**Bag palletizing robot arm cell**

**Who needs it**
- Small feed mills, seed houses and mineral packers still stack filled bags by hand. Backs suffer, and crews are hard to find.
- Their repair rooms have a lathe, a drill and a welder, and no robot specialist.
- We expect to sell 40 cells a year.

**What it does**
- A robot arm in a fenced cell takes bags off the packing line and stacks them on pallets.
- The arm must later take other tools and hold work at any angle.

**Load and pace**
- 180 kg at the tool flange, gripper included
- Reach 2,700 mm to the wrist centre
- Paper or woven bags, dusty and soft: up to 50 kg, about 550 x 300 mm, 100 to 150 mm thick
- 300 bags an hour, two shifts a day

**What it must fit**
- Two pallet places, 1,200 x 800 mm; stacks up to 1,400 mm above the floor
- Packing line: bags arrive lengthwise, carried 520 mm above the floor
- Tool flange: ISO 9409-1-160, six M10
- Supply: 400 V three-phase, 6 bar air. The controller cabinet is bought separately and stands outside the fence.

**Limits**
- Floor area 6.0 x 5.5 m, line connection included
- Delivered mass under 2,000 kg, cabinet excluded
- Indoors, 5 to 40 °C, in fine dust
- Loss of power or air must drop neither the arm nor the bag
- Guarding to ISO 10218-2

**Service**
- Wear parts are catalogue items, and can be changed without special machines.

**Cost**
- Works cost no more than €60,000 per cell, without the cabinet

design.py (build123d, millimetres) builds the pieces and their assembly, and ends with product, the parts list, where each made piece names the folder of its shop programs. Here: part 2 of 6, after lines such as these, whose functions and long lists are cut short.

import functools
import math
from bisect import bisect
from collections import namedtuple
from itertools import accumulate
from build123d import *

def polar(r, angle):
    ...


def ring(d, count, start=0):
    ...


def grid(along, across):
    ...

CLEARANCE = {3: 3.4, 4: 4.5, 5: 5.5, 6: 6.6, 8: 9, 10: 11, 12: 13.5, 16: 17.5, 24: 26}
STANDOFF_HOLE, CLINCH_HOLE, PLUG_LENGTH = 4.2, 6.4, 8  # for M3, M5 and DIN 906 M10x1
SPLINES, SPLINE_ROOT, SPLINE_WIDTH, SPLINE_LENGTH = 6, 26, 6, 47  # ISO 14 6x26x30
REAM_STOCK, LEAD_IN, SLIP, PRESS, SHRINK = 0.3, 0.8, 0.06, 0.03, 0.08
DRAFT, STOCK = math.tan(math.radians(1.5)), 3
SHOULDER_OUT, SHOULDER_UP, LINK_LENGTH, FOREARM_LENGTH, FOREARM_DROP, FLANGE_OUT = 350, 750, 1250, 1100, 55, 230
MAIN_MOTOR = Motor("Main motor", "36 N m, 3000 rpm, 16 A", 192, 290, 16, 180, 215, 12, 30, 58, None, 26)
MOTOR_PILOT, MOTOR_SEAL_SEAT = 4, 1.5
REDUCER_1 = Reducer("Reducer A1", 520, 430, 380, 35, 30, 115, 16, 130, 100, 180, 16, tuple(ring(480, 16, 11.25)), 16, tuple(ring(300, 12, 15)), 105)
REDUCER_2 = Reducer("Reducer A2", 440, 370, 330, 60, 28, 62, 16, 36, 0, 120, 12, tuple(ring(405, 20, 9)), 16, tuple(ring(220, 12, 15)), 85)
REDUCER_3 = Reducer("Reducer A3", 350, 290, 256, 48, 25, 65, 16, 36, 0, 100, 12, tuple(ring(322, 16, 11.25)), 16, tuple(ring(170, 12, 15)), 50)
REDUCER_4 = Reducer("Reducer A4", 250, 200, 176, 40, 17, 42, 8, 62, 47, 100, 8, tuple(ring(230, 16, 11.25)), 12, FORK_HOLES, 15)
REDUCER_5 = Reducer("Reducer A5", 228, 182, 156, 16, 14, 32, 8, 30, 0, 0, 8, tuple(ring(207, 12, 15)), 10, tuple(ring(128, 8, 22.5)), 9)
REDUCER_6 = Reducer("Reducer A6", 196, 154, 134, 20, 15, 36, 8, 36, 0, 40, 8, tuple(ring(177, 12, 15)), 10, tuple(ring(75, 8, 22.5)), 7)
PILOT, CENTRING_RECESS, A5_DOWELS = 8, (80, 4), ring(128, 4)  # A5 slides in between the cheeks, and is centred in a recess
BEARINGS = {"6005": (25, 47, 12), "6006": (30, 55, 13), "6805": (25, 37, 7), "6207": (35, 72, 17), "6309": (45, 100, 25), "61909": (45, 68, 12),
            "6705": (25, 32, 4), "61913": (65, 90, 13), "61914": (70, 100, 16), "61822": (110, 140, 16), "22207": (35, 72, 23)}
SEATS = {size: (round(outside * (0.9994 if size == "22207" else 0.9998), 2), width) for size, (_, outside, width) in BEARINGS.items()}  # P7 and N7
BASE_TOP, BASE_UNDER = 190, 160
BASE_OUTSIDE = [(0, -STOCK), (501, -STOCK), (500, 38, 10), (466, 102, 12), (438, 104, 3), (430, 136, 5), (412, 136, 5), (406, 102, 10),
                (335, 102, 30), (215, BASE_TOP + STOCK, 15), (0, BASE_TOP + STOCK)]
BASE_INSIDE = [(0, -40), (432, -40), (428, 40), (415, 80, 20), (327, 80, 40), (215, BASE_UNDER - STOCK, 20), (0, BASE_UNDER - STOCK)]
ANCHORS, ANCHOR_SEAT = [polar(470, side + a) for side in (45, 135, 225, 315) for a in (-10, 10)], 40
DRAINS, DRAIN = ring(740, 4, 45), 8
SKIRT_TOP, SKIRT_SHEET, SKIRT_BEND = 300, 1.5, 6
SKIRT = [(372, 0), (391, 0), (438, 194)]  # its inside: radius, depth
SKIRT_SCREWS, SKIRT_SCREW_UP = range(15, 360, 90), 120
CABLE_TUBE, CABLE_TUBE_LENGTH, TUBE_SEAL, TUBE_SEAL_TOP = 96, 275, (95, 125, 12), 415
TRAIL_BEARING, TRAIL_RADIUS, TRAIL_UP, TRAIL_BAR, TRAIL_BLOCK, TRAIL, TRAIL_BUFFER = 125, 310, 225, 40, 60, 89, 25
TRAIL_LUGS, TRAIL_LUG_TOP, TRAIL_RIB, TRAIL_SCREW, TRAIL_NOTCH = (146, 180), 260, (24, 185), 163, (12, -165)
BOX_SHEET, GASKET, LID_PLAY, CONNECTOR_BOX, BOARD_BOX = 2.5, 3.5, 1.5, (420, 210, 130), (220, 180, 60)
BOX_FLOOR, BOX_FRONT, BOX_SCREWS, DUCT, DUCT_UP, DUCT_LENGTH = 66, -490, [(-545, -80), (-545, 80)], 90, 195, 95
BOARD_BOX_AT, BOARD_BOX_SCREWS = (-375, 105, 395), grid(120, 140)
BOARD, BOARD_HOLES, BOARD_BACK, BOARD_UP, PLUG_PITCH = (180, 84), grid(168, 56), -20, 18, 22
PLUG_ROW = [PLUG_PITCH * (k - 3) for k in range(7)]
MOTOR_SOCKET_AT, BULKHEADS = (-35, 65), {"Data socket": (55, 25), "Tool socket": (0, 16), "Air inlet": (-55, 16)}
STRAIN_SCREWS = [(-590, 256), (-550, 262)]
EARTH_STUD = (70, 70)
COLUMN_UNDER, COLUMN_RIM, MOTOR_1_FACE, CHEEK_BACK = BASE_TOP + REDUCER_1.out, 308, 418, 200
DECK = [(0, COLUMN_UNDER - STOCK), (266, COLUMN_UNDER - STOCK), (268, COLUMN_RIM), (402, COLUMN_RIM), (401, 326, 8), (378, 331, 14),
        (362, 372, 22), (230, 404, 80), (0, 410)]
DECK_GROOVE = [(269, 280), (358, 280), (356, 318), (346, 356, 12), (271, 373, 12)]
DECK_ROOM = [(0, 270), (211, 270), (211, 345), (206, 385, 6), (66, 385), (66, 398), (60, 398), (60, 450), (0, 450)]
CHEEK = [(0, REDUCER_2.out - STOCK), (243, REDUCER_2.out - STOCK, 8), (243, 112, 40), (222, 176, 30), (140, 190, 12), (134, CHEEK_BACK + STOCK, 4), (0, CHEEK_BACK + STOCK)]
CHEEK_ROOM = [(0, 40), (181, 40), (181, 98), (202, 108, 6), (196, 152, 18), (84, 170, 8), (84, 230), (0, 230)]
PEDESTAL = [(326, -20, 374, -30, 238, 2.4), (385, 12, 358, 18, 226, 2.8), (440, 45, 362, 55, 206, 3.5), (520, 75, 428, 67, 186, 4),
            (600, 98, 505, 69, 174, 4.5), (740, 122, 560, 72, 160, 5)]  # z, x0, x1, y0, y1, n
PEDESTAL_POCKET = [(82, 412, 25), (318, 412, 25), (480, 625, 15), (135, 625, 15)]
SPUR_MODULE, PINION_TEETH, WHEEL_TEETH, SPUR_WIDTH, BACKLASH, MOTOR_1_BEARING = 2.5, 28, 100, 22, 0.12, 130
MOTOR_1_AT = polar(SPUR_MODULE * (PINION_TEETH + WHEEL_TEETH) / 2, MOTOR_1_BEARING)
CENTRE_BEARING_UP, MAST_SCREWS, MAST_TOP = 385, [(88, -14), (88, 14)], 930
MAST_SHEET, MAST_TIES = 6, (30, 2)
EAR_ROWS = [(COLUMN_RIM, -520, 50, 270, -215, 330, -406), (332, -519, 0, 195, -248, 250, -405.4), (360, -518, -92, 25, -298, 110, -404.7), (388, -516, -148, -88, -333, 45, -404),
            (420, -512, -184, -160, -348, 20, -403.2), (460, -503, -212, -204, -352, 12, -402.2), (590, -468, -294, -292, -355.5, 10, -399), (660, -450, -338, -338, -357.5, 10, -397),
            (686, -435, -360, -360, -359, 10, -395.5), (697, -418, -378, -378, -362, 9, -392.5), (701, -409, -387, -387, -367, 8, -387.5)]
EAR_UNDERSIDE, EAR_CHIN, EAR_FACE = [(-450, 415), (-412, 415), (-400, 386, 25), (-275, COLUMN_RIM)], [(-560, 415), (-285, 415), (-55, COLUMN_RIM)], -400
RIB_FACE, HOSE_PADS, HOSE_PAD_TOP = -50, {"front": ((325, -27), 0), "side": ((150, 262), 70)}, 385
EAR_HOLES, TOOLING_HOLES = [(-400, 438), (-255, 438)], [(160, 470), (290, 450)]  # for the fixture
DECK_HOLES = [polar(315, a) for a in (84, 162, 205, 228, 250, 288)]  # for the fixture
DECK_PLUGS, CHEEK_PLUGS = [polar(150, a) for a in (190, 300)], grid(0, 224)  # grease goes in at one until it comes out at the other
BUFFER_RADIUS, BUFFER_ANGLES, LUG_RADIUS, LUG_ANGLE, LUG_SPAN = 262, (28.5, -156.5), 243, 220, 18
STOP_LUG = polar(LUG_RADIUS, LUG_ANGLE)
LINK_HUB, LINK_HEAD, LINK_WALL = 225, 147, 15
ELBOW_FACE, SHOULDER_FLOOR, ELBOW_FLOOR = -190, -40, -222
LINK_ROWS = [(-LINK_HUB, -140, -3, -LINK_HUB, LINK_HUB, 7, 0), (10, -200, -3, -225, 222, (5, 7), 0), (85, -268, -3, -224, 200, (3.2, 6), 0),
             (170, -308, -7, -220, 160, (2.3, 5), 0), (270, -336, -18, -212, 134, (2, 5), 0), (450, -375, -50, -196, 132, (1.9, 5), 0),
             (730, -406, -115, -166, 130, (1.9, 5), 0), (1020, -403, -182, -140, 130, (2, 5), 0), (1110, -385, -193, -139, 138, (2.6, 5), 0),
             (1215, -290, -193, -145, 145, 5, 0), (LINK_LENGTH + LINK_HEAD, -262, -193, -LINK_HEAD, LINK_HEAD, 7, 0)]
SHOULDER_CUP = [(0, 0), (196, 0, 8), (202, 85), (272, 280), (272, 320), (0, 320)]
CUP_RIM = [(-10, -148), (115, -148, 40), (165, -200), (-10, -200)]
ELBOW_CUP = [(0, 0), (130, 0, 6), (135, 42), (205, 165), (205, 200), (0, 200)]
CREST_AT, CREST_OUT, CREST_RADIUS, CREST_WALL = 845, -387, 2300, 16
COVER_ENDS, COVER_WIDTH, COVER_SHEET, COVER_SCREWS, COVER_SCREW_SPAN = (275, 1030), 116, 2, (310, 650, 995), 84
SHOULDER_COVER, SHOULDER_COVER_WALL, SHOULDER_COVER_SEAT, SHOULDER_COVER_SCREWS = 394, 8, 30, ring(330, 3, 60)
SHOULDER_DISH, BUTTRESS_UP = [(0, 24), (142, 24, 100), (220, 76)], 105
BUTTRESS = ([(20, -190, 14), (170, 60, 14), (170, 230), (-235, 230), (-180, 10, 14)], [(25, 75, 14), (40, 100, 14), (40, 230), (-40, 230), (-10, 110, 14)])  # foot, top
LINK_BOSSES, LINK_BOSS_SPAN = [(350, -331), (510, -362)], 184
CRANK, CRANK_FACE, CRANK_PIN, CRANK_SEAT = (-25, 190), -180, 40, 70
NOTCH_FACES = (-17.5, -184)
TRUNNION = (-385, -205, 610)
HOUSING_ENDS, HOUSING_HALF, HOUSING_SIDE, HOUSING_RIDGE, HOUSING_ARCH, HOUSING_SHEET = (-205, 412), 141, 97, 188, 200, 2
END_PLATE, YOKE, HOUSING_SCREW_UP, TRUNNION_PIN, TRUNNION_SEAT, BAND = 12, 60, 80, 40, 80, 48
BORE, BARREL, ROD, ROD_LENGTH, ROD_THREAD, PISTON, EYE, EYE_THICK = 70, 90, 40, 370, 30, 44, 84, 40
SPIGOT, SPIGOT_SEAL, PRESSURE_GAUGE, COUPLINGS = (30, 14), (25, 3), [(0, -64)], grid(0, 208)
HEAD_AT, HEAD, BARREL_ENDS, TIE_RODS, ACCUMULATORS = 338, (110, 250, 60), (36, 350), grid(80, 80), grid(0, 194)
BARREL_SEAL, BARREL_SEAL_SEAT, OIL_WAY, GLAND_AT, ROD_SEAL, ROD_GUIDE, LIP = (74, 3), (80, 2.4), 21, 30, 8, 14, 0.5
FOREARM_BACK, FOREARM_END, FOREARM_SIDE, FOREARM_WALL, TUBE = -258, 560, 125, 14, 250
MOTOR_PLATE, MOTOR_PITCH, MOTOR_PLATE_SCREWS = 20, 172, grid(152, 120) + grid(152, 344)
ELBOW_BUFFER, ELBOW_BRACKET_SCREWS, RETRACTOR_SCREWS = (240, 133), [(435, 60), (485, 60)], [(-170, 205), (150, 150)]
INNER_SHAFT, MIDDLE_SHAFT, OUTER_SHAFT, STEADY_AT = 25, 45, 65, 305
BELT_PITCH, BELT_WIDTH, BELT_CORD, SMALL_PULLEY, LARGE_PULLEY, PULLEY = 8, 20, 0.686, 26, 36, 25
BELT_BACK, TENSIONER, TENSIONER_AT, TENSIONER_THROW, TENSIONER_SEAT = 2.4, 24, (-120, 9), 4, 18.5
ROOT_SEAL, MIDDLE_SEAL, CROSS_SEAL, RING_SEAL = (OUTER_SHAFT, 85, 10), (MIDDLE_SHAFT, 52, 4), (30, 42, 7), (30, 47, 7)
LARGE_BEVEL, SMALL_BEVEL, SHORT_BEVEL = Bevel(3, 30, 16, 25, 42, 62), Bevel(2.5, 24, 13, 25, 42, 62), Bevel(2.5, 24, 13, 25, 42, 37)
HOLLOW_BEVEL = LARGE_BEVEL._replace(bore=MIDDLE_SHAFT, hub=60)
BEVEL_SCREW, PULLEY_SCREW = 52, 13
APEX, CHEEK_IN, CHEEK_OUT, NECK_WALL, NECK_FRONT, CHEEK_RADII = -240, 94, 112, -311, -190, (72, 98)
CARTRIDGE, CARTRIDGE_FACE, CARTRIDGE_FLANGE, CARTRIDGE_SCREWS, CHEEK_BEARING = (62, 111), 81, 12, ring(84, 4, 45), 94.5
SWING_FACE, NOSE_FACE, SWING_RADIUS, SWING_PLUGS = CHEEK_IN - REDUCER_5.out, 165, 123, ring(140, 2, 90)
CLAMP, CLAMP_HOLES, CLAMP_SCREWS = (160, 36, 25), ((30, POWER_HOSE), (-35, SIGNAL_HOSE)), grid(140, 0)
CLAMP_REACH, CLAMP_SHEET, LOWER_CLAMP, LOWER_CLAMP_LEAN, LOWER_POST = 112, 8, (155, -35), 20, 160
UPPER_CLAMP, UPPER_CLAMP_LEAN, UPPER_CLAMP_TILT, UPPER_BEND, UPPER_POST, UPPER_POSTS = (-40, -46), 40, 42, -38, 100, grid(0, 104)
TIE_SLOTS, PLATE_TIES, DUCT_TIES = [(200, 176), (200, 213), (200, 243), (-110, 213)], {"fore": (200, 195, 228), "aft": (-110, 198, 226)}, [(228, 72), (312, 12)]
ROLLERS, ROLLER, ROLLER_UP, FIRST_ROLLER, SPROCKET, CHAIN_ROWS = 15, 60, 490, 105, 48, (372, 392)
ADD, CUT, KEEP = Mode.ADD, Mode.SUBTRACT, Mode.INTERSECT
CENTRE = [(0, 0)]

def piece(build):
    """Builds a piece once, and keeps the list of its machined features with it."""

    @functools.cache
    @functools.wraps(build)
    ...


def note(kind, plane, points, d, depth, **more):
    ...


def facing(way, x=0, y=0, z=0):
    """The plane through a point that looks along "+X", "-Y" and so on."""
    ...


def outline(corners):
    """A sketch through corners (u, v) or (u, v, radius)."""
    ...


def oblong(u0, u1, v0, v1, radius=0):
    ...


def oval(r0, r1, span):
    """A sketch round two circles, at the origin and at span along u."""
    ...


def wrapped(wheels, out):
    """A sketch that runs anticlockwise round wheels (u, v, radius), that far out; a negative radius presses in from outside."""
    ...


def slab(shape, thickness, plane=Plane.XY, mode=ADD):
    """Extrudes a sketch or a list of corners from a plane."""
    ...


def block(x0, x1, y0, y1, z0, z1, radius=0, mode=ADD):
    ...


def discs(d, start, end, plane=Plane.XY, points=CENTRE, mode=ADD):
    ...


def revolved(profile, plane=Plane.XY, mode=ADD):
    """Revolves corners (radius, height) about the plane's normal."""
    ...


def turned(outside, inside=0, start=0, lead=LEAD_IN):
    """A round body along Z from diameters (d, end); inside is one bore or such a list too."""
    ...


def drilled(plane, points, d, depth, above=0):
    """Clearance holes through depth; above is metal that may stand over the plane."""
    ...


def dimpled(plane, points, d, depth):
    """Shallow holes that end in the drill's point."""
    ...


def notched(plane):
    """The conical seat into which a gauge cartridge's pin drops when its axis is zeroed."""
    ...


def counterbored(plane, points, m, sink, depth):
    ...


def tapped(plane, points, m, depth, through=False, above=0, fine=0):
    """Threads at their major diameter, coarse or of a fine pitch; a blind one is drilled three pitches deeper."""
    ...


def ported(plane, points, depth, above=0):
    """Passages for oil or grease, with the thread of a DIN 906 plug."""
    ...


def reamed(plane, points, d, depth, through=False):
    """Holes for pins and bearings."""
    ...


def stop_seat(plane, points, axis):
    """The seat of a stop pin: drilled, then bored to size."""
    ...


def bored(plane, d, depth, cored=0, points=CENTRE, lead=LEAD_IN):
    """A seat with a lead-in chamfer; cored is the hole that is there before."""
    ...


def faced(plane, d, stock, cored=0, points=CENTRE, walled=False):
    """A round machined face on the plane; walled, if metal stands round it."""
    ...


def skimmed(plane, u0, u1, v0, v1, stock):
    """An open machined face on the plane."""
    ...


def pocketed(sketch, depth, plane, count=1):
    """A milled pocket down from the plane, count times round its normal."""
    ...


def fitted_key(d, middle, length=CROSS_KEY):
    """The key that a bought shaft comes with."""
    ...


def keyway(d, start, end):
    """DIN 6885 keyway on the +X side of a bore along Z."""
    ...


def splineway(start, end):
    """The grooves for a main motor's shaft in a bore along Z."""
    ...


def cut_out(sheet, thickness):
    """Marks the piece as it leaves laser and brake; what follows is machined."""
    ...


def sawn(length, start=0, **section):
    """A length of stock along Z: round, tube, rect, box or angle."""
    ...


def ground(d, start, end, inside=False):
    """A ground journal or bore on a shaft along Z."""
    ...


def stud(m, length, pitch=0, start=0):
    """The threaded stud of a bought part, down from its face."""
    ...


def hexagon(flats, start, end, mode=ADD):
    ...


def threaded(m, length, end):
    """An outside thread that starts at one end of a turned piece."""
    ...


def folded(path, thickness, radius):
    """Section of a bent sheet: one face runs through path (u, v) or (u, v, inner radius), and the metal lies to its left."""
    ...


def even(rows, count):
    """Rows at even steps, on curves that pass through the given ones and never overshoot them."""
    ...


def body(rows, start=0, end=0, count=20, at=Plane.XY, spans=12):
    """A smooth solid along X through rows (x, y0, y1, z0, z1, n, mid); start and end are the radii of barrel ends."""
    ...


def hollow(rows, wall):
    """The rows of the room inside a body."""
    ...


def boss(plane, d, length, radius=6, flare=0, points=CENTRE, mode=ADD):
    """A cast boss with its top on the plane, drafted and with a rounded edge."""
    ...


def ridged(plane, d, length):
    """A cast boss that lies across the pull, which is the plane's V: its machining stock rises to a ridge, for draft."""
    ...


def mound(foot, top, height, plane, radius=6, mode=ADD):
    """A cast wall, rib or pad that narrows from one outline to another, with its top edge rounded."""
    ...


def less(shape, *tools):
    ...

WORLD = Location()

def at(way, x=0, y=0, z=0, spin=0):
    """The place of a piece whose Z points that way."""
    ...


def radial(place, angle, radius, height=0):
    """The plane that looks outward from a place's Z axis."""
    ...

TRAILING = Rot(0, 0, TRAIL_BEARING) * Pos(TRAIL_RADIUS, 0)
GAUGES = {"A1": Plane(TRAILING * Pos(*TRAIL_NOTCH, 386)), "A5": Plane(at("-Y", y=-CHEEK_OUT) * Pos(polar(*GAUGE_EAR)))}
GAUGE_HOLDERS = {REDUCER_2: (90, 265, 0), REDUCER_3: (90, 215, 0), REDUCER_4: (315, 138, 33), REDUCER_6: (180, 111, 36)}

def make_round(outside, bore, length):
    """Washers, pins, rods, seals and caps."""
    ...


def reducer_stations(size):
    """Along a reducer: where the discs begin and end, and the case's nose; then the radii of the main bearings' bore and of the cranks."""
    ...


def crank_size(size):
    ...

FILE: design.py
@piece
def make_reducer_carrier(size):
    first, last, nose, race, cranks = reducer_stations(size)
    width = first + size.back - 2
    with BuildPart() as carrier:
        turned([(size.carrier, first - width - 0.05), (2 * race - SLIP, first)], start=-size.back, lead=0)
        discs(1.3 * crank_size(size), first, last, points=ring(2 * cranks, 3, 60))
        turned([(2 * race - SLIP, last + width + 0.05), (size.carrier, size.out), *[(size.pilot - SLIP, size.out + PILOT)] * bool(size.pilot)], start=last)
        discs(crank_size(size), -size.back, last + 3, points=ring(2 * cranks, 3), mode=CUT)
        discs(size.sun + SLIP, -size.back, size.out if size is REDUCER_5 else last + 4, mode=CUT)
        if size is REDUCER_5:
            (seat, depth), (recess, sink) = SEATS["6006"], CENTRING_RECESS
            for d, floor in ((recess, sink), (seat, sink + depth), (seat - 8, sink + depth + 1)):
                discs(d, size.out - floor, size.out, mode=CUT)
            reamed(Plane.XY.offset(size.out), A5_DOWELS, 10, 11)
        if size is REDUCER_4:
            discs(88, size.out + PILOT - 2, size.out + PILOT, mode=CUT)  # the pilot bears on the neck bearing's outer ring only
        if size.bore:
            discs(size.bore, 0, size.out + PILOT, mode=CUT)
        tapped(Plane.XY.offset(size.out), size.out_holes, size.out_m, round(1.4 * size.out_m))
    return carrier.part


@piece
def make_reducer_disc(size):
    """One of the two discs, with a lobe fewer than the case has pins; drawn centred and clear of them"""
    first, last, _, _, cranks = reducer_stations(size)
    d = size.carrier - size.carrier / 30
    with BuildPart() as disc:
        with BuildSketch():
            Circle(d / 2)
            for points, hole in ((ring(d + size.carrier / 60, 39), size.carrier / 20), (ring(2 * cranks, 3), crank_size(size)),
                                 (ring(2 * cranks, 3, 60), 1.3 * crank_size(size) + 4), (CENTRE, size.sun + 4)):
                with Locations(*points):
                    Circle(hole / 2, mode=CUT)
        extrude(amount=(last - first - 1) / 2)
    return disc.part


@piece
def make_reducer_crank(size):
    _, last, _, _, cranks = reducer_stations(size)
    with BuildPart() as crank:
        turned([(2 * cranks - size.sun - 1, -size.back - 1), (crank_size(size), last + 3)], start=-size.back - 1 - size.gear, lead=0)
    return crank.part


def make_reducer_bearing(size):
    first, _, _, race, _ = reducer_stations(size)
    return make_round(size.carrier + 1, 2 * race, first + size.back - 2)


def make_reducer_seal(size):
    return make_round(size.carrier + 10, size.carrier + SLIP, 4)


def involute(module, teeth, backlash, virtual=0):
    """Root, pitch circle and tip of a flank: height over the pitch circle, and half the tooth's angle in radians."""
    count = virtual or teeth
    pitch, pressure = module * count / 2, math.radians(20)
    base = pitch * math.cos(pressure)

    def half(height):
        lean = math.acos(min(1, base / (pitch + height)))
        return (math.pi * module / 2 - backlash) / (2 * pitch) + math.tan(pressure) - pressure - math.tan(lean) + lean

    return [(h * module, half(h * module)) for h in (-1.25, -0.8, 0, 1)]


def toothed(flank, teeth):
    """A gear's outline from four points (radius, half angle) of one flank; a tooth points along U."""
    edges = []
    for k in range(teeth):
        up, down, following = ([polar(r, 360 * n / teeth + side * math.degrees(a)) for r, a in flank] for n, side in ((k, -1), (k, 1), (k + 1, -1)))
        edges += [Edge.make_line(*up[:2]), Edge.make_three_point_arc(*up[1:]), Edge.make_line(up[3], down[3]),
                  Edge.make_three_point_arc(*down[:0:-1]), Edge.make_line(down[1], down[0]), Edge.make_line(down[0], following[0])]
    return Face(Wire(edges))


def spur_outline(teeth):
    return toothed([(SPUR_MODULE * teeth / 2 + h, a) for h, a in involute(SPUR_MODULE, teeth, BACKLASH)], teeth)


@piece
def make_reducer_input(size):
    """The input gear, with the end that its axis needs: a wheel, a splined or keyed socket, or a keyed shaft."""
    tip, foot = reducer_stations(size)[1] + 3.9, -size.back - size.gear - 2
    with BuildPart() as gear:
        if size is REDUCER_1:
            journal = COLUMN_UNDER - CENTRE_BEARING_UP
            turned([(BEARINGS["61822"][0], journal), (size.sun - 12, foot), (size.sun, tip)], start=journal - BEARINGS["61822"][2])
            slab(spur_outline(WHEEL_TEETH), -SPUR_WIDTH, Plane.XY.offset(foot - 2))
            discs(size.bore, -200, tip, mode=CUT)
        elif size is REDUCER_5:
            seat = CARTRIDGE[1] - SWING_FACE
            turned([(size.sun + 0.01, seat), (INNER_SHAFT + PRESS, seat + PULLEY)], start=foot + 1)
            fitted_key(INNER_SHAFT, seat + PULLEY / 2)
        elif size is REDUCER_6:
            seat = SMALL_BEVEL.back - NOSE_FACE
            turned([(INNER_SHAFT + PRESS, seat), (BEARINGS["6207"][0], foot - 2), (size.sun, tip)], start=seat - 40)
            fitted_key(INNER_SHAFT, seat - 14)
        elif size is REDUCER_4:
            floor, (_, seal, width) = foot - 3, MIDDLE_SEAL
            turned([(OUTER_SHAFT + 12, foot), (size.sun, tip)], [(OUTER_SHAFT, floor), (seal, floor + width + 1), (size.bore, tip)], floor - 30)
            keyway(OUTER_SHAFT, floor - 30, floor)
        else:
            floor = MAIN_MOTOR.reach + (REDUCER_2.out - CHEEK_BACK if size is REDUCER_2 else -2 * FOREARM_SIDE)
            turned([(MAIN_MOTOR.shaft + 12, foot), (size.sun, tip)], [(SPLINE_ROOT, floor), (0, tip)], floor + 2 - SPLINE_LENGTH)
            splineway(floor + 2 - SPLINE_LENGTH, floor)
    return gear.part


@piece
def make_bevel(size):
    """A mitre gear with its cone's apex at the origin."""
    pitch = size.module * size.teeth / 2
    near, tilt = 1 - size.face / (pitch * 2 ** 0.5), 0.5 ** 0.5
    flank = involute(size.module, size.teeth, 0.15, size.teeth / tilt)
    tip, root = ((pitch + h * size.module * tilt, pitch - h * size.module * tilt) for h in (1.05, -1.8))
    with BuildPart() as gear:
        cone = [Pos(0, 0, z) * toothed([(z * (pitch + h * tilt) / (pitch - h * tilt), a / tilt) for h, a in flank], size.teeth) for z in (0.5 * pitch, 1.2 * pitch)]
        loft(cone, ruled=True)
        revolved([(0, root[1] * near), (root[0] * near, root[1] * near), (tip[0] * near, tip[1] * near), tip, root, (0, root[1])], mode=KEEP)
        discs(size.hub, root[1], size.back - 1)
        discs(size.bore + (6 if size is SHORT_BEVEL else 7), size.back - 1, size.back)
        discs(size.bore - PRESS * (size in (HOLLOW_BEVEL, SHORT_BEVEL)), 0, size.back, mode=CUT)
        keyway(size.bore, 0, size.back)
        if size in (LARGE_BEVEL, SMALL_BEVEL):
            tapped(facing("+X", size.hub / 2, 0, BEVEL_SCREW), CENTRE, 5, 7, through=True)
    return gear.part


def pulley_radius(teeth):
    return round(teeth * BELT_PITCH / math.tau - BELT_CORD, 2)


def tooth_gap(teeth):
    with BuildSketch(mode=Mode.PRIVATE) as gap:
        with Locations((pulley_radius(teeth) + 1.4, 0)):
            SlotOverall(9.6, 5.4)
    return gap.sketch


@piece
def make_loop(thickness, width, *wheels):
    """A belt or a roller chain, drawn without teeth or links"""
    with BuildPart() as loop:
        slab(wrapped(wheels, thickness), width)
        slab(wrapped(wheels, 0.03), width, mode=CUT)
    return loop.part


def make_motor_belt():
    return make_loop(BELT_BACK, BELT_WIDTH, (0, 0, pulley_radius(LARGE_PULLEY)), (MOTOR_PITCH, 0, pulley_radius(SMALL_PULLEY)))


def make_wrist_belt():
    r, (u, v) = pulley_radius(SMALL_PULLEY), TENSIONER_AT
    return make_loop(BELT_BACK, BELT_WIDTH, (0, 0, r), (-APEX, 0, r), (u - APEX, v, pulley_radius(TENSIONER)))


def make_chain(span):
    return make_loop(10, 8, (0, 0, SPROCKET / 2), (span, 0, SPROCKET / 2))


@piece
def make_tensioner(roller):
    """An eccentric hub, and on it a toothed idler that runs inside the belt; its flange keeps the belt on its pulleys."""
    with BuildPart() as tensioner:
        if roller:
            d = 2 * pulley_radius(TENSIONER)
            turned([(d, 24.6), (d + 4, 25.4)], [(21 + SLIP, 22.9), (25, 25.4)], 3.1, 0)
            pocketed(tooth_gap(TENSIONER), 21.4, facing("-Z", z=3.1), TENSIONER)
        else:
            turned([(24, 3), (21, 23), (24, 24.8)], lead=0)
            counterbored(Plane.XY.offset(24.8), [(-TENSIONER_THROW, 0)], 6, 24.8 - TENSIONER_SEAT, 24.8)
    return tensioner.part


# ---------------------------------------------------------------- base


def skirt_plane(angle, height, out=0):
    """The plane on the skirt's inside, or out from it, at that height."""
    _, (top, _), (foot, depth) = SKIRT
    radius = top + (foot - top) * (SKIRT_TOP - height) / depth
    return Plane(Rot(0, 0, angle) * Pos(radius, 0, height) * Rot(0, 90 - math.degrees(math.atan2(foot - top, depth)), 0)).offset(out)


@functools.cache
def base_skin():
    with BuildPart() as skin:
        revolved(BASE_OUTSIDE)
        mound(oblong(-582, -440, -122, 122, 22), oblong(-580, -442, -120, 120, 20), BOX_FLOOR + 2 * STOCK, Plane.XY.offset(-STOCK))
        (inner, outer), (rib, rib_top), floor = TRAIL_LUGS, TRAIL_RIB, Plane(TRAILING).offset(95)
        mound(oblong(-rib / 2 - 2, rib / 2 + 2, -inner - 8, inner + 8), oblong(-rib / 2, rib / 2, -inner - 6, inner + 6), rib_top - 95, floor, 3)
        for side in (-1, 1):
            mound(oblong(-37, 37, side * (inner - 4), side * (outer + 4), 10), oblong(-33, 33, side * inner, side * outer, 8), TRAIL_LUG_TOP - 95, floor, 4)
        for x, y in ANCHORS:
            pocket = Plane(Rot(0, 0, math.degrees(math.atan2(y, x))) * at("-Z", z=110))
            mound(oblong(441, 560, -36, 36, 26), oblong(444, 560, -33, 33, 23), 110 - ANCHOR_SEAT - STOCK, pocket, 3, CUT)
    return skin.part


@functools.cache
def base_room():
    with BuildPart() as room:
        revolved(BASE_INSIDE)
        block(-562, -400, -62, 62, -40, 46, 15)
        discs(CABLE_TUBE - 10, 100, BASE_TOP + 40)
        block(-400, -225, -75, 75, 40, BASE_TOP + 30, 30)  # way of the cable loop
    return room.part


@piece
def make_base():
    with BuildPart() as base:
        add(less(base_skin(), base_room()))
        faced(facing("-Z"), 1006, STOCK, cored=850)
        skimmed(facing("-Z"), -590, -480, -130, 130, STOCK)
        faced(facing("-Z", z=BASE_UNDER), 332, STOCK, cored=CABLE_TUBE - 10)
        top = facing("+Z", z=BASE_TOP)
        faced(top, 450, STOCK, cored=CABLE_TUBE - 10)
        bored(top, REDUCER_1.pilot, PILOT + 1, CABLE_TUBE - 10)
        bored(top.offset(-PILOT - 1), CABLE_TUBE + 0.2, BASE_TOP - BASE_UNDER - PILOT, CABLE_TUBE - 10)
        skimmed(facing("+Z", z=BOX_FLOOR), -590, BOX_FRONT + 3, -135, 135, STOCK + 1)
        faced(facing("+Z", z=ANCHOR_SEAT), 44, STOCK, points=ANCHORS)
        drilled(top, REDUCER_1.out_holes, CLEARANCE[REDUCER_1.out_m], BASE_TOP - BASE_UNDER)
        drilled(facing("+Z", z=ANCHOR_SEAT), ANCHORS, CLEARANCE[24], ANCHOR_SEAT)
        drilled(facing("+Z", z=103), DRAINS, DRAIN, 25)
        tapped(facing("+Z", z=BOX_FLOOR), BOX_SCREWS, 8, 16)
        for way, side in (("+Y", 1), ("-Y", -1)):
            reamed(Plane(TRAILING * at(way, 0, side * (TRAIL_LUGS[1] + 1.5), TRAIL_UP)), CENTRE, TRAIL_BAR, 38, through=True)
        tapped(Plane(TRAILING * Pos(0, TRAIL_SCREW, TRAIL_LUG_TOP)), CENTRE, 8, 16, through=True)
        notched(Plane(TRAILING * Pos(*TRAIL_NOTCH, TRAIL_LUG_TOP)))
        for angle in SKIRT_SCREWS:
            tapped(skirt_plane(angle, SKIRT_SCREW_UP), CENTRE, 5, 11)
    return base.part


@piece
def make_stop_bar():
    with BuildPart() as bar:
        sawn(2 * TRAIL_LUGS[1], -TRAIL_LUGS[1], type="round", d=TRAIL_BAR)
        ground(TRAIL_BAR - 0.08, -TRAIL_LUGS[1], TRAIL_LUGS[1])
    return bar.part


@piece
def make_trailing_stop():
    """The column's pin pushes it along its bar onto a buffer, so that A1 can pass 180 degrees either way; its fork straddles the base's rib."""
    gap, crotch = TRAIL_RIB[0] / 2 + 3, TRAIL_RIB[1] + 4 - TRAIL_UP
    half = [(gap, crotch, 3), (gap, -65), (34, -65), (34, 17), (22, 35), (22, 75, 4)]
    with BuildPart() as stop:
        slab(half + [(-u, *rest) for u, *rest in half[::-1]], TRAIL_BLOCK)
        cut_out(stop, TRAIL_BLOCK)
        reamed(Plane.XY.offset(TRAIL_BLOCK), CENTRE, TRAIL_BAR, TRAIL_BLOCK, through=True)
    return stop.part


@piece
def make_skirt():
    with BuildPart() as skirt:
        revolve(Plane.XZ * folded(SKIRT[::-1], SKIRT_SHEET, SKIRT_BEND), Axis.Z)
        upright = at("-Z", z=SKIRT_TOP).inverse()
        for angle in SKIRT_SCREWS:
            drilled(Plane(upright * skirt_plane(angle, SKIRT_SCREW_UP, 2).location), CENTRE, CLEARANCE[5], 4)
        drilled(Plane(upright * at("-X", -435, 0, DUCT_UP)), CENTRE, DUCT + 2, 40)
    return skirt.part


@piece
def make_cable_tube():
    with BuildPart() as tube:
        sawn(CABLE_TUBE_LENGTH, type="tube", d=CABLE_TUBE, wall=3)
        ground(TUBE_SEAL[0], CABLE_TUBE_LENGTH - 40, CABLE_TUBE_LENGTH)
    return tube.part


@piece
def make_grommet(tube):
    with BuildPart() as grommet:
        outer, bore = tube / 2, tube / 2 - 3 + PRESS
        revolved([(bore - 2, -12), (bore, -12), (bore, 0), (outer, 0), (outer, 3), (bore - 2, 3, 2.5)])
    return grommet.part


@piece
def make_cable_duct():
    with BuildPart() as duct:
        sawn(DUCT_LENGTH, type="tube", d=DUCT, wall=3)
        for angle, along in DUCT_TIES:
            for side in (-30, 30):
                drilled(radial(WORLD, angle + side, DUCT / 2, along), CENTRE, 7, 4)
    return duct.part


def channel(width, depth, thickness=BOX_SHEET):
    return folded([(-width / 2, depth), (-width / 2, 0), (width / 2, 0), (width / 2, depth)], thickness, thickness)


LID_FACES = [facing(way, 0, side * CONNECTOR_BOX[1] / 2, CONNECTOR_BOX[2] - 14) for way, side in (("+Y", 1), ("-Y", -1))]
LID_SCREWS = grid(CONNECTOR_BOX[0] - 80, 0)


def trough(size):
    length, width, depth = size
    slab(channel(width, depth), length, facing("+X", -length / 2))


def end_wall(size, side):
    """It is welded tight all round into an end of the trough."""
    length, width, depth = size
    half = width / 2 - BOX_SHEET
    slab([(-half, BOX_SHEET, BOX_SHEET), (half, BOX_SHEET, BOX_SHEET), (half, depth), (-half, depth)], -side * BOX_SHEET, facing("+X", side * length / 2))


def clinch_holes(face, points):
    discs(CLINCH_HOLE, 0, -BOX_SHEET, face, points, CUT)


CONNECTOR_BOX_PLACE = at("-X", BOX_FRONT, 0, BOX_FLOOR + CONNECTOR_BOX[1] / 2, 180)  # its X points to the near side, its Y up
NEAR_WALL, FAR_WALL = facing("+X", CONNECTOR_BOX[0] / 2), facing("-X", -CONNECTOR_BOX[0] / 2, 0, 85)
SOCKET_SCREWS = grid(96, 60)


@piece
def make_connector_box():
    with BuildPart() as box:
        trough(CONNECTOR_BOX)
        discs(DUCT - 6, 0, BOX_SHEET, points=[(0, DUCT_UP - BOX_FLOOR - CONNECTOR_BOX[1] / 2)], mode=CUT)
        discs(CLEARANCE[8], 0, -5, facing("-Y", y=-CONNECTOR_BOX[1] / 2), [(y, BOX_FRONT - x) for x, y in BOX_SCREWS], CUT)
        discs(6, 0, BOX_SHEET, points=[EARTH_STUD], mode=CUT)
        for face in LID_FACES:
            clinch_holes(face, LID_SCREWS)
        cut_out(box, BOX_SHEET)
    return box.part


@piece
def make_power_wall():
    with BuildPart() as wall:
        end_wall(CONNECTOR_BOX, 1)
        socket = Plane(NEAR_WALL.location * Pos(MOTOR_SOCKET_AT))
        slab(oblong(-40, 40, -25, 25, 5), -5, socket, CUT)
        clinch_holes(socket, SOCKET_SCREWS)
        clinch_holes(Plane(CONNECTOR_BOX_PLACE.inverse() * at("-Y", y=-CONNECTOR_BOX[0] / 2)), STRAIN_SCREWS)
        cut_out(wall, BOX_SHEET)
    return wall.part


@piece
def make_signal_wall():
    with BuildPart() as wall:
        end_wall(CONNECTOR_BOX, -1)
        for up, d in BULKHEADS.values():
            discs(d + 0.4, 0, -5, FAR_WALL, [(up, 0)], CUT)
        cut_out(wall, BOX_SHEET)
    return wall.part


@piece
def make_lid(size):
    length, width, _ = size
    with BuildPart() as lid:
        slab(channel(width + 2 * BOX_SHEET + LID_PLAY * (size == BOARD_BOX), 28), length, facing("+X", -length / 2))
        if size == CONNECTOR_BOX:
            discs(CLEARANCE[5], -width, width, facing("+Y", z=14 + 2 * BOX_SHEET), LID_SCREWS, CUT)
        else:
            discs(CLEARANCE[6], 0, BOX_SHEET, points=BOARD_BOX_SCREWS, mode=CUT)
        cut_out(lid, BOX_SHEET)
    return lid.part


@piece
def make_lid_gasket(size):
    """Closed-cell foam, drawn before the box's rim squeezes it by 30 %."""
    length, width, _ = size
    with BuildPart() as gasket:
        block(-length / 2, length / 2, -width / 2, width / 2, 0, GASKET, 2)
        block(12 - length / 2, length / 2 - 12, 12 - width / 2, width / 2 - 12, 0, GASKET, 4, CUT)
        cut_out(gasket, GASKET)
    return gasket.part


@piece
def make_strain_plate():
    """The cabinet's cables are tied to it."""
    with BuildPart() as plate:
        slab([(-850, 298, 4), (-856, 72, 4), (-530, 250, 4), (-530, 276, 4)], 4)
        discs(18, 0, 4, points=[(-822, 240), (-825, 145), (-700, 215)], mode=CUT)
        discs(CLEARANCE[5], 0, 4, points=STRAIN_SCREWS, mode=CUT)
        cut_out(plate, 4)
    return plate.part


@piece
def make_motor_socket():
    with BuildPart() as socket:
        block(-56, 56, -38, 38, 0, 5, 6)
        block(-41, 41, -30, 30, 5, 70, 8)
        block(-38, 38, -23, 23, -12, 0, 5)
        block(-34, 34, -22, 22, 55, 70, 4, CUT)
        block(-14, 14, -40, 40, 30, 52, 3)  # locking lever
        discs(CLEARANCE[5], 0, 5, points=SOCKET_SCREWS, mode=CUT)
    return socket.part


@piece
def make_bulkhead(d):
    """A round socket or air coupling, with its shank through the wall."""
    with BuildPart() as socket:
        hexagon(d + 6, 0, 5)
        discs(d, 5, 24)
        stud(d, 14, 1.5)
        discs(d - 6, 12, 24, mode=CUT)
    return socket.part


@piece
def make_locknut(d, pitch=1.5):
    with BuildPart() as nut:
        hexagon(d + 6, 0, 5)
        note("tapped", Plane.XY.offset(5), CENTRE, d, 5, pitch=pitch)
        discs(d, 0, 5, mode=CUT)
    return nut.part


# ---------------------------------------------------------------- rotating column

CHEEK_AXIS, CHEEK_FACE = facing("+Y", SHOULDER_OUT, 0, SHOULDER_UP), facing("-Y", SHOULDER_OUT, REDUCER_2.out, SHOULDER_UP)
BUFFER_POINTS = [polar(BUFFER_RADIUS, a) for a in BUFFER_ANGLES]
PAD_PLACES = {name: at("+Z", *point, HOSE_PAD_TOP, turn) for name, (point, turn) in HOSE_PADS.items()}
PAD_SCREWS, MAST_SEAT, COLUMN_GATE = grid(0, 28), facing("+Z", 78, 0, MOTOR_1_FACE), facing("+Y", 0, 403, COLUMN_RIM)
MOTOR_1 = at("-Z", *MOTOR_1_AT, MOTOR_1_FACE, -MOTOR_1_BEARING)
MOTOR_2 = at("-Y", SHOULDER_OUT, CHEEK_BACK, SHOULDER_UP, 180)
DECK_TOP, CHEEK_REAR = facing("+Z", z=406), CHEEK_AXIS.offset(CHEEK_BACK)
COLUMN_STOP, TUBE_SEAL_SEAT = facing("-Z", *polar(TRAIL_RADIUS, TRAIL_BEARING - 180), COLUMN_RIM + 2), facing("+Z", z=TUBE_SEAL_TOP)


def motor_seat(place, cored):
    """Seat of the O-ring, pilot bore and threads for a main motor that stands at that place."""
    plane = Plane(place * Rot(180, 0, 0))
    bored(plane, MAIN_MOTOR.pilot + 6, MOTOR_SEAL_SEAT, cored, lead=0)
    bored(plane.offset(-MOTOR_SEAL_SEAT), MAIN_MOTOR.pilot, MOTOR_PILOT + 0.5, cored, lead=0.5)
    tapped(plane, ring(MAIN_MOTOR.bolts, 4, 45), MAIN_MOTOR.m, 22)


def ear_section(z, rear, outside, inside, inner, radii, outer):
    return (Plane.XY.offset(z) * outline([(rear, outer, 8), (outside, outer, radii[0]), (inside, inner, 8), (rear, inner, 8)])).wire()


@functools.cache
def ear_undercut():
    """The room under the wing that carries the ear out past the deck's rim."""
    with BuildPart() as room:
        slab([*EAR_UNDERSIDE, (EAR_UNDERSIDE[0][0], COLUMN_RIM)], -600, facing("+X"))
        slab([*EAR_CHIN, (EAR_CHIN[0][0], COLUMN_RIM)], 500, facing("-Y"), KEEP)
    return room.part


@functools.cache
def column_skin():
    rim = Plane.XY.offset(COLUMN_RIM)
    with BuildPart() as skin:
        revolved(DECK)
        mound([(-512, -270), (-260, -270), (-300, -100), (-300, 205), (-492, 205, 40)],
              [(-511, -269), (-261, -269), (-301, -101), (-301, 204), (-491, 204, 39)], 24, rim, 0)
        add(less(Solid.make_loft([ear_section(*row) for row in even(EAR_ROWS, 40)]), ear_undercut()))
        mound(oblong(-494, -185, RIB_FACE - 2, 2, 16), oblong(-436, -336, RIB_FACE + 4, -5, 14), 368, rim, 12)
        boss(facing("+Z", *MOTOR_1_AT, MOTOR_1_FACE + STOCK), 252, 45, flare=8)
        boss(facing("+Z", z=MOTOR_1_FACE - 2), 190, 22, flare=6)
        boss(MAST_SEAT.offset(STOCK), 70, 25, flare=6)
        mound(oblong(-32, 32, 380, 406.5), oblong(-29, 29, 381, 406), 18, rim, 0)
        boss(facing("+Z", *BOARD_BOX_AT).offset(STOCK), 22, 70, 3, points=BOARD_BOX_SCREWS)
        boss(GAUGES["A1"], 36, 62, 4, 4)
        for place in PAD_PLACES.values():
            boss(Plane(place).offset(STOCK), 58, 26, 4, 4)
        add(body(PEDESTAL, count=14, at=Plane((0, 0, 0), x_dir=(0, 0, 1), z_dir=(0, 1, 0))))
        slab(PEDESTAL_POCKET, 150, facing("-Y", y=245), CUT)
        revolved(CHEEK, CHEEK_AXIS)
        boss(CHEEK_FACE.offset(STOCK), 80, 88, points=BUFFER_POINTS)
    return skin.part


@functools.cache
def column_rooms():
    with BuildPart() as deck:
        revolved(DECK_ROOM)
        discs(84, 370, 450, points=[MOTOR_1_AT])
    with BuildPart() as groove:
        revolved(DECK_GROOVE)
        boss(COLUMN_STOP, 100, 80, mode=CUT)
        boss(Plane(TRAILING * at("-Z", *TRAIL_NOTCH, COLUMN_RIM)), 32, 70, 4, mode=CUT)
    with BuildPart() as cheek:
        revolved(CHEEK_ROOM, CHEEK_AXIS)
    return deck.part, groove.part, cheek.part

@piece
def make_column():
    with BuildPart() as column:
        add(less(column_skin(), *column_rooms()))
        under = facing("-Z", z=COLUMN_UNDER)
        faced(under, 540, STOCK, cored=420)
        bored(under, REDUCER_1.spigot, REDUCER_1.back + 2, 420)
        bored(facing("-Z", z=CENTRE_BEARING_UP), *SEATS["61822"], 118)
        tapped(under, REDUCER_1.case_holes, REDUCER_1.case_m, 28)
        faced(facing("+Z", *MOTOR_1_AT, MOTOR_1_FACE), 256, STOCK, cored=80)
        faced(MAST_SEAT, 76, STOCK)
        faced(TUBE_SEAL_SEAT, TUBE_SEAL[1] + 7, 2 * STOCK, cored=118, walled=True)
        bored(TUBE_SEAL_SEAT, *TUBE_SEAL[1:], 118)
        bored(TUBE_SEAL_SEAT.offset(-TUBE_SEAL[2]), TUBE_SEAL[1] - 3, 2.5, 118, lead=0)
        faced(COLUMN_GATE, 76, 2 * STOCK)
        motor_seat(MOTOR_1, 80)
        tapped(facing("+Z", z=MOTOR_1_FACE), MAST_SCREWS, 8, 16)
        faced(facing("+Z", *BOARD_BOX_AT), 30, STOCK, points=BOARD_BOX_SCREWS)
        tapped(facing("+Z", *BOARD_BOX_AT), BOARD_BOX_SCREWS, 6, 12)
        for place in PAD_PLACES.values():
            faced(Plane(place), 88, 26)
            tapped(Plane(place), PAD_SCREWS, 8, 13)
        faced(CHEEK_FACE, 490, STOCK, cored=360)
        faced(CHEEK_FACE, 84, STOCK, points=BUFFER_POINTS)
        bored(CHEEK_FACE, REDUCER_2.spigot, REDUCER_2.back + 1, 360)
        tapped(CHEEK_FACE, REDUCER_2.case_holes, REDUCER_2.case_m, 25)
        stop_seat(CHEEK_FACE, BUFFER_POINTS, "A2")
        stop_seat(COLUMN_STOP, CENTRE, "A1")
        faced(CHEEK_REAR, 276, STOCK, cored=166)
        motor_seat(MOTOR_2, 166)
        ported(DECK_TOP, DECK_PLUGS, 23, above=1)
        ported(CHEEK_REAR, CHEEK_PLUGS, 37)
        reamed(facing("-Y", TRUNNION[0], EAR_FACE, TRUNNION[2]), CENTRE, SEATS["22207"][0], 46, through=True)
        reamed(facing("+Y", TRUNNION[0], 0, TRUNNION[2]), CENTRE, SEATS["22207"][0], 52, through=True)
        dimpled(facing("-Y", y=EAR_FACE - 4), EAR_HOLES, 24, 3)
        drilled(facing("-Y", y=EAR_FACE - 4), EAR_HOLES, DRAIN, 56)
        drilled(facing("+Y", y=2), [(x, -z) for x, z in EAR_HOLES], DRAIN, 54)
        drilled(facing("-Y", y=50), TOOLING_HOLES, DRAIN, 48)
        drilled(facing("+Z", z=388), DECK_HOLES, DRAIN, 28)
        tapped(GAUGES["A1"], CENTRE, 10, 10)
        drilled(GAUGES["A1"], CENTRE, 6.2, 79)
    return column.part


@piece
def make_motor_pinion():
    """Goes onto the motor's shaft at 170 C, so that no pressing force reaches its bearings."""
    with BuildPart() as pinion:
        turned([(SPUR_MODULE * (PINION_TEETH + 2), SPUR_WIDTH + 2)], SPLINE_ROOT - 0.3)
        slab(spur_outline(PINION_TEETH), SPUR_WIDTH + 2, mode=KEEP)
        splineway(0, SPUR_WIDTH + 2)
        ground(SPLINE_ROOT - PRESS, 0, SPUR_WIDTH + 2, inside=True)
    return pinion.part


@piece
def make_cable_mast():
    """Holds the two looms on the axis of A1, so high that 0.8 m of them takes its twist"""
    height = MAST_TOP - MOTOR_1_FACE
    with BuildPart() as mast:
        slab(folded([(20, height), (20, 190), (56, 120), (56, 0), (99, 0)], MAST_SHEET, MAST_SHEET), 80, facing("-Y", y=50))
        slab([(-28, -1), (28, -1), (28, 200), (42, 240), (42, height), (-10, height), (-10, 240), (-28, 200)], 100, facing("+X"), KEEP)
        discs(CLEARANCE[8], 0, MAST_SHEET, points=MAST_SCREWS, mode=CUT)
        cut_out(mast, MAST_SHEET)
    return mast.part


ENTRY, ENTRY_SCREWS = facing("+Y", 0, BOARD_BOX[1] / 2, BOARD_UP + 5.5), grid(184, 0)


@piece
def make_board_box():
    with BuildPart() as box:
        trough(BOARD_BOX)
        discs(CLEARANCE[6], 0, BOX_SHEET, points=BOARD_BOX_SCREWS, mode=CUT)
        slab(oblong(-80, 80, -6, 6, 3), -5, ENTRY, CUT)
        clinch_holes(ENTRY, ENTRY_SCREWS)
        discs(STANDOFF_HOLE, 0, BOX_SHEET, facing("+Z", 0, BOARD_BACK), BOARD_HOLES, CUT)
        cut_out(box, BOX_SHEET)
    return box.part


@piece
def make_board_box_end():
    with BuildPart() as wall:
        end_wall(BOARD_BOX, 1)
        cut_out(wall, BOX_SHEET)
    return wall.part


@piece
def make_cable_entry():
    with BuildPart() as entry:
        block(-100, 100, -10, 10, 0, 12, 4)
        discs(CLEARANCE[5], 0, 12, points=ENTRY_SCREWS, mode=CUT)
        discs(6.2, 0, 12, points=[(x, 0) for x in PLUG_ROW], mode=CUT)
    return entry.part


@piece
def make_resolver_board():
    with BuildPart() as board:
        block(-BOARD[0] / 2, BOARD[0] / 2, -BOARD[1] / 2, BOARD[1] / 2, 0, 1.6)
        discs(3.2, 0, 1.6, points=BOARD_HOLES, mode=CUT)
        discs(3, 0, 1.6, points=[(x, BOARD[1] / 2 - 4.6) for x in (PLUG_ROW[0] - 2.35, PLUG_ROW[0] + 2.35, *PLUG_ROW[1:])], mode=CUT)  # pegs of the Micro-Fit sockets
    return board.part


# ---------------------------------------------------------------- link arm

CREST_AXIS = facing("+Z", CREST_AT, CREST_OUT + CREST_RADIUS)
CRANK_PLANE = facing("-Y", CRANK[0], CRANK_FACE, CRANK[1])
SHOULDER_COVER_PLACE = at("-Y", y=SHOULDER_FLOOR - STOCK)
LOWER_CLAMP_PLACE = SHOULDER_COVER_PLACE * Pos(LOWER_CLAMP) * Rot(0, 0, 90 - LOWER_CLAMP_LEAN)
UPPER_CLAMP_PLACE = at("-Y", LINK_LENGTH, ELBOW_FLOOR, spin=-UPPER_CLAMP_LEAN)


def crest(x):
    """The plane that touches the link arm's crest at x; its U runs across the crest."""
    return Plane(radial(CREST_AXIS.location, math.degrees(math.asin((x - CREST_AT) / CREST_RADIUS)) - 90, CREST_RADIUS).location * Rot(0, 0, 90))


def link_arm_lugs(mode):
    ridged_crank = CRANK_PLANE.offset(STOCK)
    boss(ridged_crank, 66, -CRANK_FACE - 30, mode=mode)
    lug = Plane(at("-Y", STOP_LUG[0], 24, STOP_LUG[1], LUG_ANGLE + 90) * Pos(-LUG_SPAN / 2, 0))
    mound(oval(27.5, 27.5, LUG_SPAN), oval(25, 25, LUG_SPAN), 88, lug, mode=mode)
    for x, y in LINK_BOSSES:
        boss(facing("-Y", x, y), 30, 60, 5, 4, grid(0, LINK_BOSS_SPAN), mode)


@functools.cache
def link_arm_skin():
    with BuildPart() as skin:
        add(body(LINK_ROWS, LINK_HUB, LINK_HEAD, 44))
        revolved(oblong(CREST_RADIUS, CREST_RADIUS + 100, -150, 150), CREST_AXIS, CUT)
        ridged(facing("+Y"), REDUCER_2.carrier, 25)
        ridged(facing("+Y", LINK_LENGTH, ELBOW_FACE), REDUCER_3.carrier - 10, 20)
        link_arm_lugs(ADD)
    return skin.part


@functools.cache
def link_arm_room(wash=0):
    """The core is moulded smaller by its coat of wash."""
    with BuildPart() as room:
        add(body(hollow([(150, -300, -29, -214, 160, (2.4, 5), 0), (270, -336, -32, *LINK_ROWS[4][3:]), *LINK_ROWS[5:8],
                         (1140, -375, -212, -135, 134, (2.6, 5), 0)], LINK_WALL + wash)))
        revolved(oblong(CREST_RADIUS - CREST_WALL, CREST_RADIUS + 100, -150, 150), CREST_AXIS, CUT)
        revolved(SHOULDER_CUP, facing("-Y", y=SHOULDER_FLOOR - STOCK))
        revolved(ELBOW_CUP, facing("-Y", LINK_LENGTH, ELBOW_FLOOR - STOCK))
        slab(CUP_RIM, 100, Plane.XY.offset(130))  # the back of the shoulder's cup ends in a land
        boss(CRANK_PLANE.offset(STOCK), 66, -CRANK_FACE - 30, mode=CUT)
        slab(oblong(COVER_ENDS[0] + 55, COVER_ENDS[1] - 55, -31, 31, 28), 170, facing("-Y", y=-280))  # the hoses are laid in through it
    return room.part


@functools.cache
def link_arm_casting():
    return less(link_arm_skin(), link_arm_room())


@piece
def make_link_arm():
    with BuildPart() as link:
        add(link_arm_casting())
        for x, face, floor, size, seat in ((0, 0, SHOULDER_FLOOR, REDUCER_2, 250), (LINK_LENGTH, ELBOW_FACE, ELBOW_FLOOR, REDUCER_3, 202)):
            faced(facing("+Y", x, face), size.carrier + 4, 6)
            bored(facing("+Y", x, face), size.pilot, PILOT + 1)
            faced(facing("-Y", x, floor), seat, STOCK)
            drilled(facing("+Y", x, face), size.out_holes, CLEARANCE[size.out_m], face - floor)
        faced(CRANK_PLANE, 70, STOCK)
        reamed(CRANK_PLANE, CENTRE, CRANK_PIN, CRANK_SEAT + 2)
        tapped(Plane(SHOULDER_COVER_PLACE), SHOULDER_COVER_SCREWS, 6, 13)
        tapped(Plane(LOWER_CLAMP_PLACE), CLAMP_SCREWS, 8, 14)
        tapped(Plane(UPPER_CLAMP_PLACE), UPPER_POSTS, 8, 14)
        for x in COVER_SCREWS:
            tapped(crest(x), grid(COVER_SCREW_SPAN, 0), 5, 9)
        for x, y in LINK_BOSSES:
            tapped(facing("-Y", x, y), grid(0, LINK_BOSS_SPAN), 10, 14)
        for x, y in zip((GAUGE_HOLDERS[REDUCER_2][1], LINK_LENGTH - GAUGE_HOLDERS[REDUCER_3][1]), NOTCH_FACES):
            notched(facing("+Y", x, y))
    return link.part


@piece
def make_cable_cover():
    ends = [crest(x) for x in (COVER_ENDS[0] + 10, COVER_ENDS[1] - 10)]
    bisector = ends[0].z_dir + ends[1].z_dir
    ridge = CREST_AXIS.origin + bisector * (2 * CREST_RADIUS / bisector.length ** 2)
    first, last = (end.origin + (end.origin - ridge).normalized() * 10 for end in ends)
    with BuildPart() as cover:
        slab(folded([(last.X, last.Y), (ridge.X, ridge.Y, CREST_RADIUS), (first.X, first.Y)], COVER_SHEET, 0), COVER_WIDTH, Plane.XY.offset(-COVER_WIDTH / 2))
        cut_out(cover, COVER_SHEET)
        for x in COVER_SCREWS:
            drilled(crest(x).offset(COVER_SHEET), grid(COVER_SCREW_SPAN, 0), CLEARANCE[5], COVER_SHEET + 1)
    return cover.part


def shoulder_facets(plane):
    """A dish, out of which a buttress rises in facets to the crank's boss."""
    with BuildPart() as facets:
        revolved([*SHOULDER_DISH, (SHOULDER_DISH[-1][0], 0), (0, 0)], plane)
        mound(*BUTTRESS, BUTTRESS_UP - 20, plane.offset(20), 0)
        discs(SHOULDER_COVER + 40, 0, BUTTRESS_UP, plane, mode=KEEP)
    return facets.part


@functools.cache
def shoulder_cover_skin():
    with BuildPart() as skin:
        add(shoulder_facets(Plane.XY))
        revolved([(0, 0), (SHOULDER_COVER / 2 + 1, 0), (SHOULDER_COVER / 2 - 2, BUTTRESS_UP), (0, BUTTRESS_UP)], mode=KEEP)
    return skin.part


@functools.cache
def shoulder_cover_room():
    with BuildPart() as room:
        add(shoulder_facets(Plane.XY.offset(-SHOULDER_COVER_WALL)))
        boss(facing("-Z"), 22, BUTTRESS_UP, 2, points=[(u, -v) for u, v in SHOULDER_COVER_SCREWS], mode=CUT)
        discs(78, -SHOULDER_COVER_WALL, BUTTRESS_UP + 10, points=[CRANK])
    return room.part


@piece
def make_shoulder_cover():
    """Stands on three feet over the screws of reducer A2; the posts of the hose clamp pass through it."""
    top = Plane.XY.offset(BUTTRESS_UP - 20)
    posts = [tuple((SHOULDER_COVER_PLACE.inverse() * LOWER_CLAMP_PLACE * Pos(p)).position)[:2] for p in CLAMP_SCREWS]
    with BuildPart() as cover:
        add(less(shoulder_cover_skin(), shoulder_cover_room()))
        counterbored(top, SHOULDER_COVER_SCREWS, 6, top.origin.Z - SHOULDER_COVER_SEAT, top.origin.Z)
        drilled(top, posts, 18, 68)
    return cover.part


@piece
def make_crank_pin():
    bore, _, width = BEARINGS["22207"]
    collar = CRANK_FACE - TRUNNION[1] - width / 2
    with BuildPart() as pin:
        turned([(CRANK_PIN + 0.3, 0), (46, collar), (bore + 0.3, collar + width)], start=-CRANK_SEAT)
        ground(CRANK_PIN + 0.05, -CRANK_SEAT, 0)
        ground(bore + 0.02, collar, collar + width)
        tapped(Plane.XY.offset(collar + width), CENTRE, 12, 20)
    return pin.part


# ---------------------------------------------------------------- counterbalancer; its round parts and plates lie along their own Z


def housing_path(out=0):
    """Half the housing's inside, or a line that far outside it."""
    rise = out * math.hypot(1, (HOUSING_RIDGE - HOUSING_SIDE) / HOUSING_HALF)
    side = HOUSING_SIDE + rise - out * (HOUSING_RIDGE - HOUSING_SIDE) / HOUSING_HALF
    half = HOUSING_HALF + out
    return [(-half, 0.5), (-half, side, 3 + out), (0, HOUSING_RIDGE + rise, HOUSING_ARCH + out), (half, side, 3 + out), (half, 0.5)]


def housing_outline():
    upper = [(u, v - 0.6, r) for u, v, r in housing_path()[1:-1]]
    return upper + [(-u, -v, r) for u, v, r in upper]


def edge_threads(thickness):
    for way, side in (("+X", 1), ("-X", -1)):
        tapped(facing(way, side * HOUSING_HALF, 0, thickness / 2), grid(2 * HOUSING_SCREW_UP, 0), 6, 14)


@piece
def make_balancer_shell(band):
    """Half of the housing, or of the band that lies over it at the yoke."""
    start, end = (-BAND / 2, BAND / 2) if band else HOUSING_ENDS
    screws = [0] if band else [start + END_PLATE / 2, 0, end - END_PLATE / 2]
    path = housing_path(HOUSING_SHEET * band)
    with BuildPart() as shell:
        slab(folded([(u, 26) for u, _ in path[:1]] + path[1:-1] + [(path[-1][0], 26)] if band else path, HOUSING_SHEET, 0), end - start, facing("+X", start))
        discs(CLEARANCE[6], -200, 200, facing("-Y"), [(x, HOUSING_SCREW_UP) for x in screws], CUT)
        if not band:
            discs(50, -200, 200, facing("-Y"), mode=CUT)
        cut_out(shell, HOUSING_SHEET)
    return shell.part


@piece
def make_balancer_end():
    with BuildPart() as plate:
        slab(housing_outline(), END_PLATE)
        discs(56, 0, END_PLATE, mode=CUT)
        discs(26, 0, END_PLATE, points=PRESSURE_GAUGE + COUPLINGS, mode=CUT)
        cut_out(plate, END_PLATE)
        edge_threads(END_PLATE)
    return plate.part


@piece
def make_balancer_yoke():
    with BuildPart() as yoke:
        slab(housing_outline(), YOKE)
        cut_out(yoke, YOKE)
        reamed(Plane.XY.offset(YOKE), CENTRE, 50, YOKE, through=True)
        drilled(Plane.XY.offset(YOKE), TIE_RODS, CLEARANCE[12], YOKE)
        drilled(Plane.XY.offset(YOKE), grid(0, 170), 50, YOKE)
        for way, side in (("+X", 1), ("-X", -1)):
            reamed(facing(way, side * HOUSING_HALF, 0, YOKE / 2), CENTRE, TRUNNION_PIN, TRUNNION_SEAT + 2)
        edge_threads(YOKE)
    return yoke.part


@piece
def make_trunnion_pin():
    """Goes in chilled, through the bore of the column's ear; the thread takes a puller."""
    bore, _, width = BEARINGS["22207"]
    with BuildPart() as pin:
        turned([(TRUNNION_PIN + 0.3, 0), (46, 19), (bore + 0.3, 19 + width)], start=-TRUNNION_SEAT)
        ground(TRUNNION_PIN + PRESS, -TRUNNION_SEAT, 0)
        ground(bore + 0.02, 19, 19 + width)
        tapped(Plane.XY.offset(19 + width), CENTRE, 12, 20)
    return pin.part


@piece
def make_cylinder_foot():
    """Centres the barrel on the yoke; its bore vents the room behind the piston."""
    with BuildPart() as foot:
        turned([(49.6, YOKE / 2), (BARREL, BARREL_ENDS[0]), (BORE - SLIP, BARREL_ENDS[0] + 8)], 16, 15)
    return foot.part


@piece
def make_cylinder_barrel():
    with BuildPart() as barrel:
        (start, end), (seat, depth) = BARREL_ENDS, BARREL_SEAL_SEAT
        turned([(BARREL - SLIP, end)], [(BORE - 0.4, end - depth), (seat, end)], start)
        ground(BORE, start, end - depth, inside=True)
    return barrel.part


@piece
def make_cylinder_head():
    """Closes the barrel round the rod, and leads the oil to both accumulators."""
    width, height, thick = HEAD
    with BuildPart() as head:
        sawn(thick, type="rect", w=width, h=height)
        back, socket = facing("-Z"), BARREL_ENDS[1] - HEAD_AT
        bored(back, BARREL, socket)
        bored(back.offset(-socket), BORE, GLAND_AT - socket, lead=0)
        bored(back.offset(-GLAND_AT), ROD + 10, ROD_SEAL + ROD_GUIDE)
        bored(back.offset(-GLAND_AT - ROD_SEAL - ROD_GUIDE), ROD + 1, 8.5, lead=0)
        tapped(back, ACCUMULATORS, 22, 16, fine=1.5)  # ISO 9974-1
        tapped(back, TIE_RODS, 12, 22)
        for way, side in (("+Y", 1), ("-Y", -1)):
            ported(facing(way, 0, side * height / 2, OIL_WAY), CENTRE, height / 2 - 32)
        ported(Plane.XY.offset(thick), PRESSURE_GAUGE + COUPLINGS, thick - OIL_WAY)
    return head.part


@piece
def make_oil_fitting(d, length):
    """A gauge, coupling or burst plug on an ISO 9974 stud."""
    with BuildPart() as fitting:
        hexagon(17, 0, length / 2)
        revolved([(0, length / 2), (d / 2, length / 2), (d / 2, length, 1), (d / 2 - 2, length), (d / 2 - 2, length - 1), (0, length - 1)])
        stud(10, PLUG_LENGTH, 1)
    return fitting.part


@piece
def make_piston():
    with BuildPart() as piston:
        turned([(BORE - 0.1, 14), (BORE - 10, 26), (BORE - 0.1, PISTON)], lead=0.4)
        bored(Plane.XY.offset(PISTON), SPIGOT[0], SPIGOT[1] + 1)
        tapped(facing("-Z"), CENTRE, 24, PISTON - SPIGOT[1] - 1, through=True)
    return piston.part


@piece
def make_piston_rod():
    """Its spigot centres the piston and carries the O-ring that seals the thread; the shank is ground, and chromed to 39.98."""
    end, (spigot, length) = ROD_LENGTH + ROD_THREAD, SPIGOT
    with BuildPart() as rod:
        turned([(24, -length - 6), (19.5, -length), (spigot - SLIP, -length / 2 - 2), (SPIGOT_SEAL[0] + 0.2, 2 - length / 2), (spigot - SLIP, 0),
                (ROD + 0.3, ROD_LENGTH), (19.5, ROD_LENGTH + 6), (24, end)], start=-PISTON)
        ground(ROD - SLIP, 0, ROD_LENGTH)
        threaded(24, ROD_THREAD - 6, -PISTON)
        threaded(24, ROD_THREAD - 6, end)
    return rod.part


@piece
def make_rod_eye():
    with BuildPart() as eye:
        slab([(-EYE, -24), (-20, -42), (-20, 42), (-EYE, 24)], EYE_THICK)
        discs(98, 0, EYE_THICK)
        cut_out(eye, EYE_THICK)
        reamed(Plane.XY.offset(EYE_THICK), CENTRE, SEATS["22207"][0], EYE_THICK, through=True)
        tapped(facing("-X", -EYE, 0, EYE_THICK / 2), CENTRE, 24, ROD_THREAD + 1)
    return eye.part


@piece
def make_accumulator():
    with BuildPart() as vessel:
        hexagon(36, 0, 14)
        revolved([(0, 14), (48, 14, 34), (48, 215, 36), (10, 215), (10, 230), (0, 230)])
        stud(22, 14, 1.5)
        revolved([(0, -14), (5, -14), (5, 19), (43, 19, 30), (43, 210, 32), (0, 210)], mode=CUT)
    return vessel.part


@piece
def make_rod_boot():
    folds = [(38 if k % 2 else 29, END_PLATE + 5 * k) for k in range(1, 13)]
    with BuildPart() as boot:
        revolved([(ROD / 2 + 3, 0), (28, 0), (28, END_PLATE), (34, END_PLATE), *folds, (ROD / 2 + 0.2, folds[-1][1]), (ROD / 2 + 3, folds[-1][1] - 4)])
    return boot.part


# ---------------------------------------------------------------- forearm

ELBOW_SEAT, FAR_SIDE, NEAR_SIDE = facing("-Y", 0, -FOREARM_SIDE, FOREARM_DROP), facing("+Y", y=FOREARM_SIDE), facing("-Y", y=-FOREARM_SIDE)
MOTOR_3 = at("-Y", 0, FOREARM_SIDE, FOREARM_DROP)
RETRACTOR_BOSSES = [(x, -z) for x, z in RETRACTOR_SCREWS]
ELBOW_PLUGS = [radial(at("-Y", 0, -68, FOREARM_DROP), angle, 179) for angle in (56, 72)]
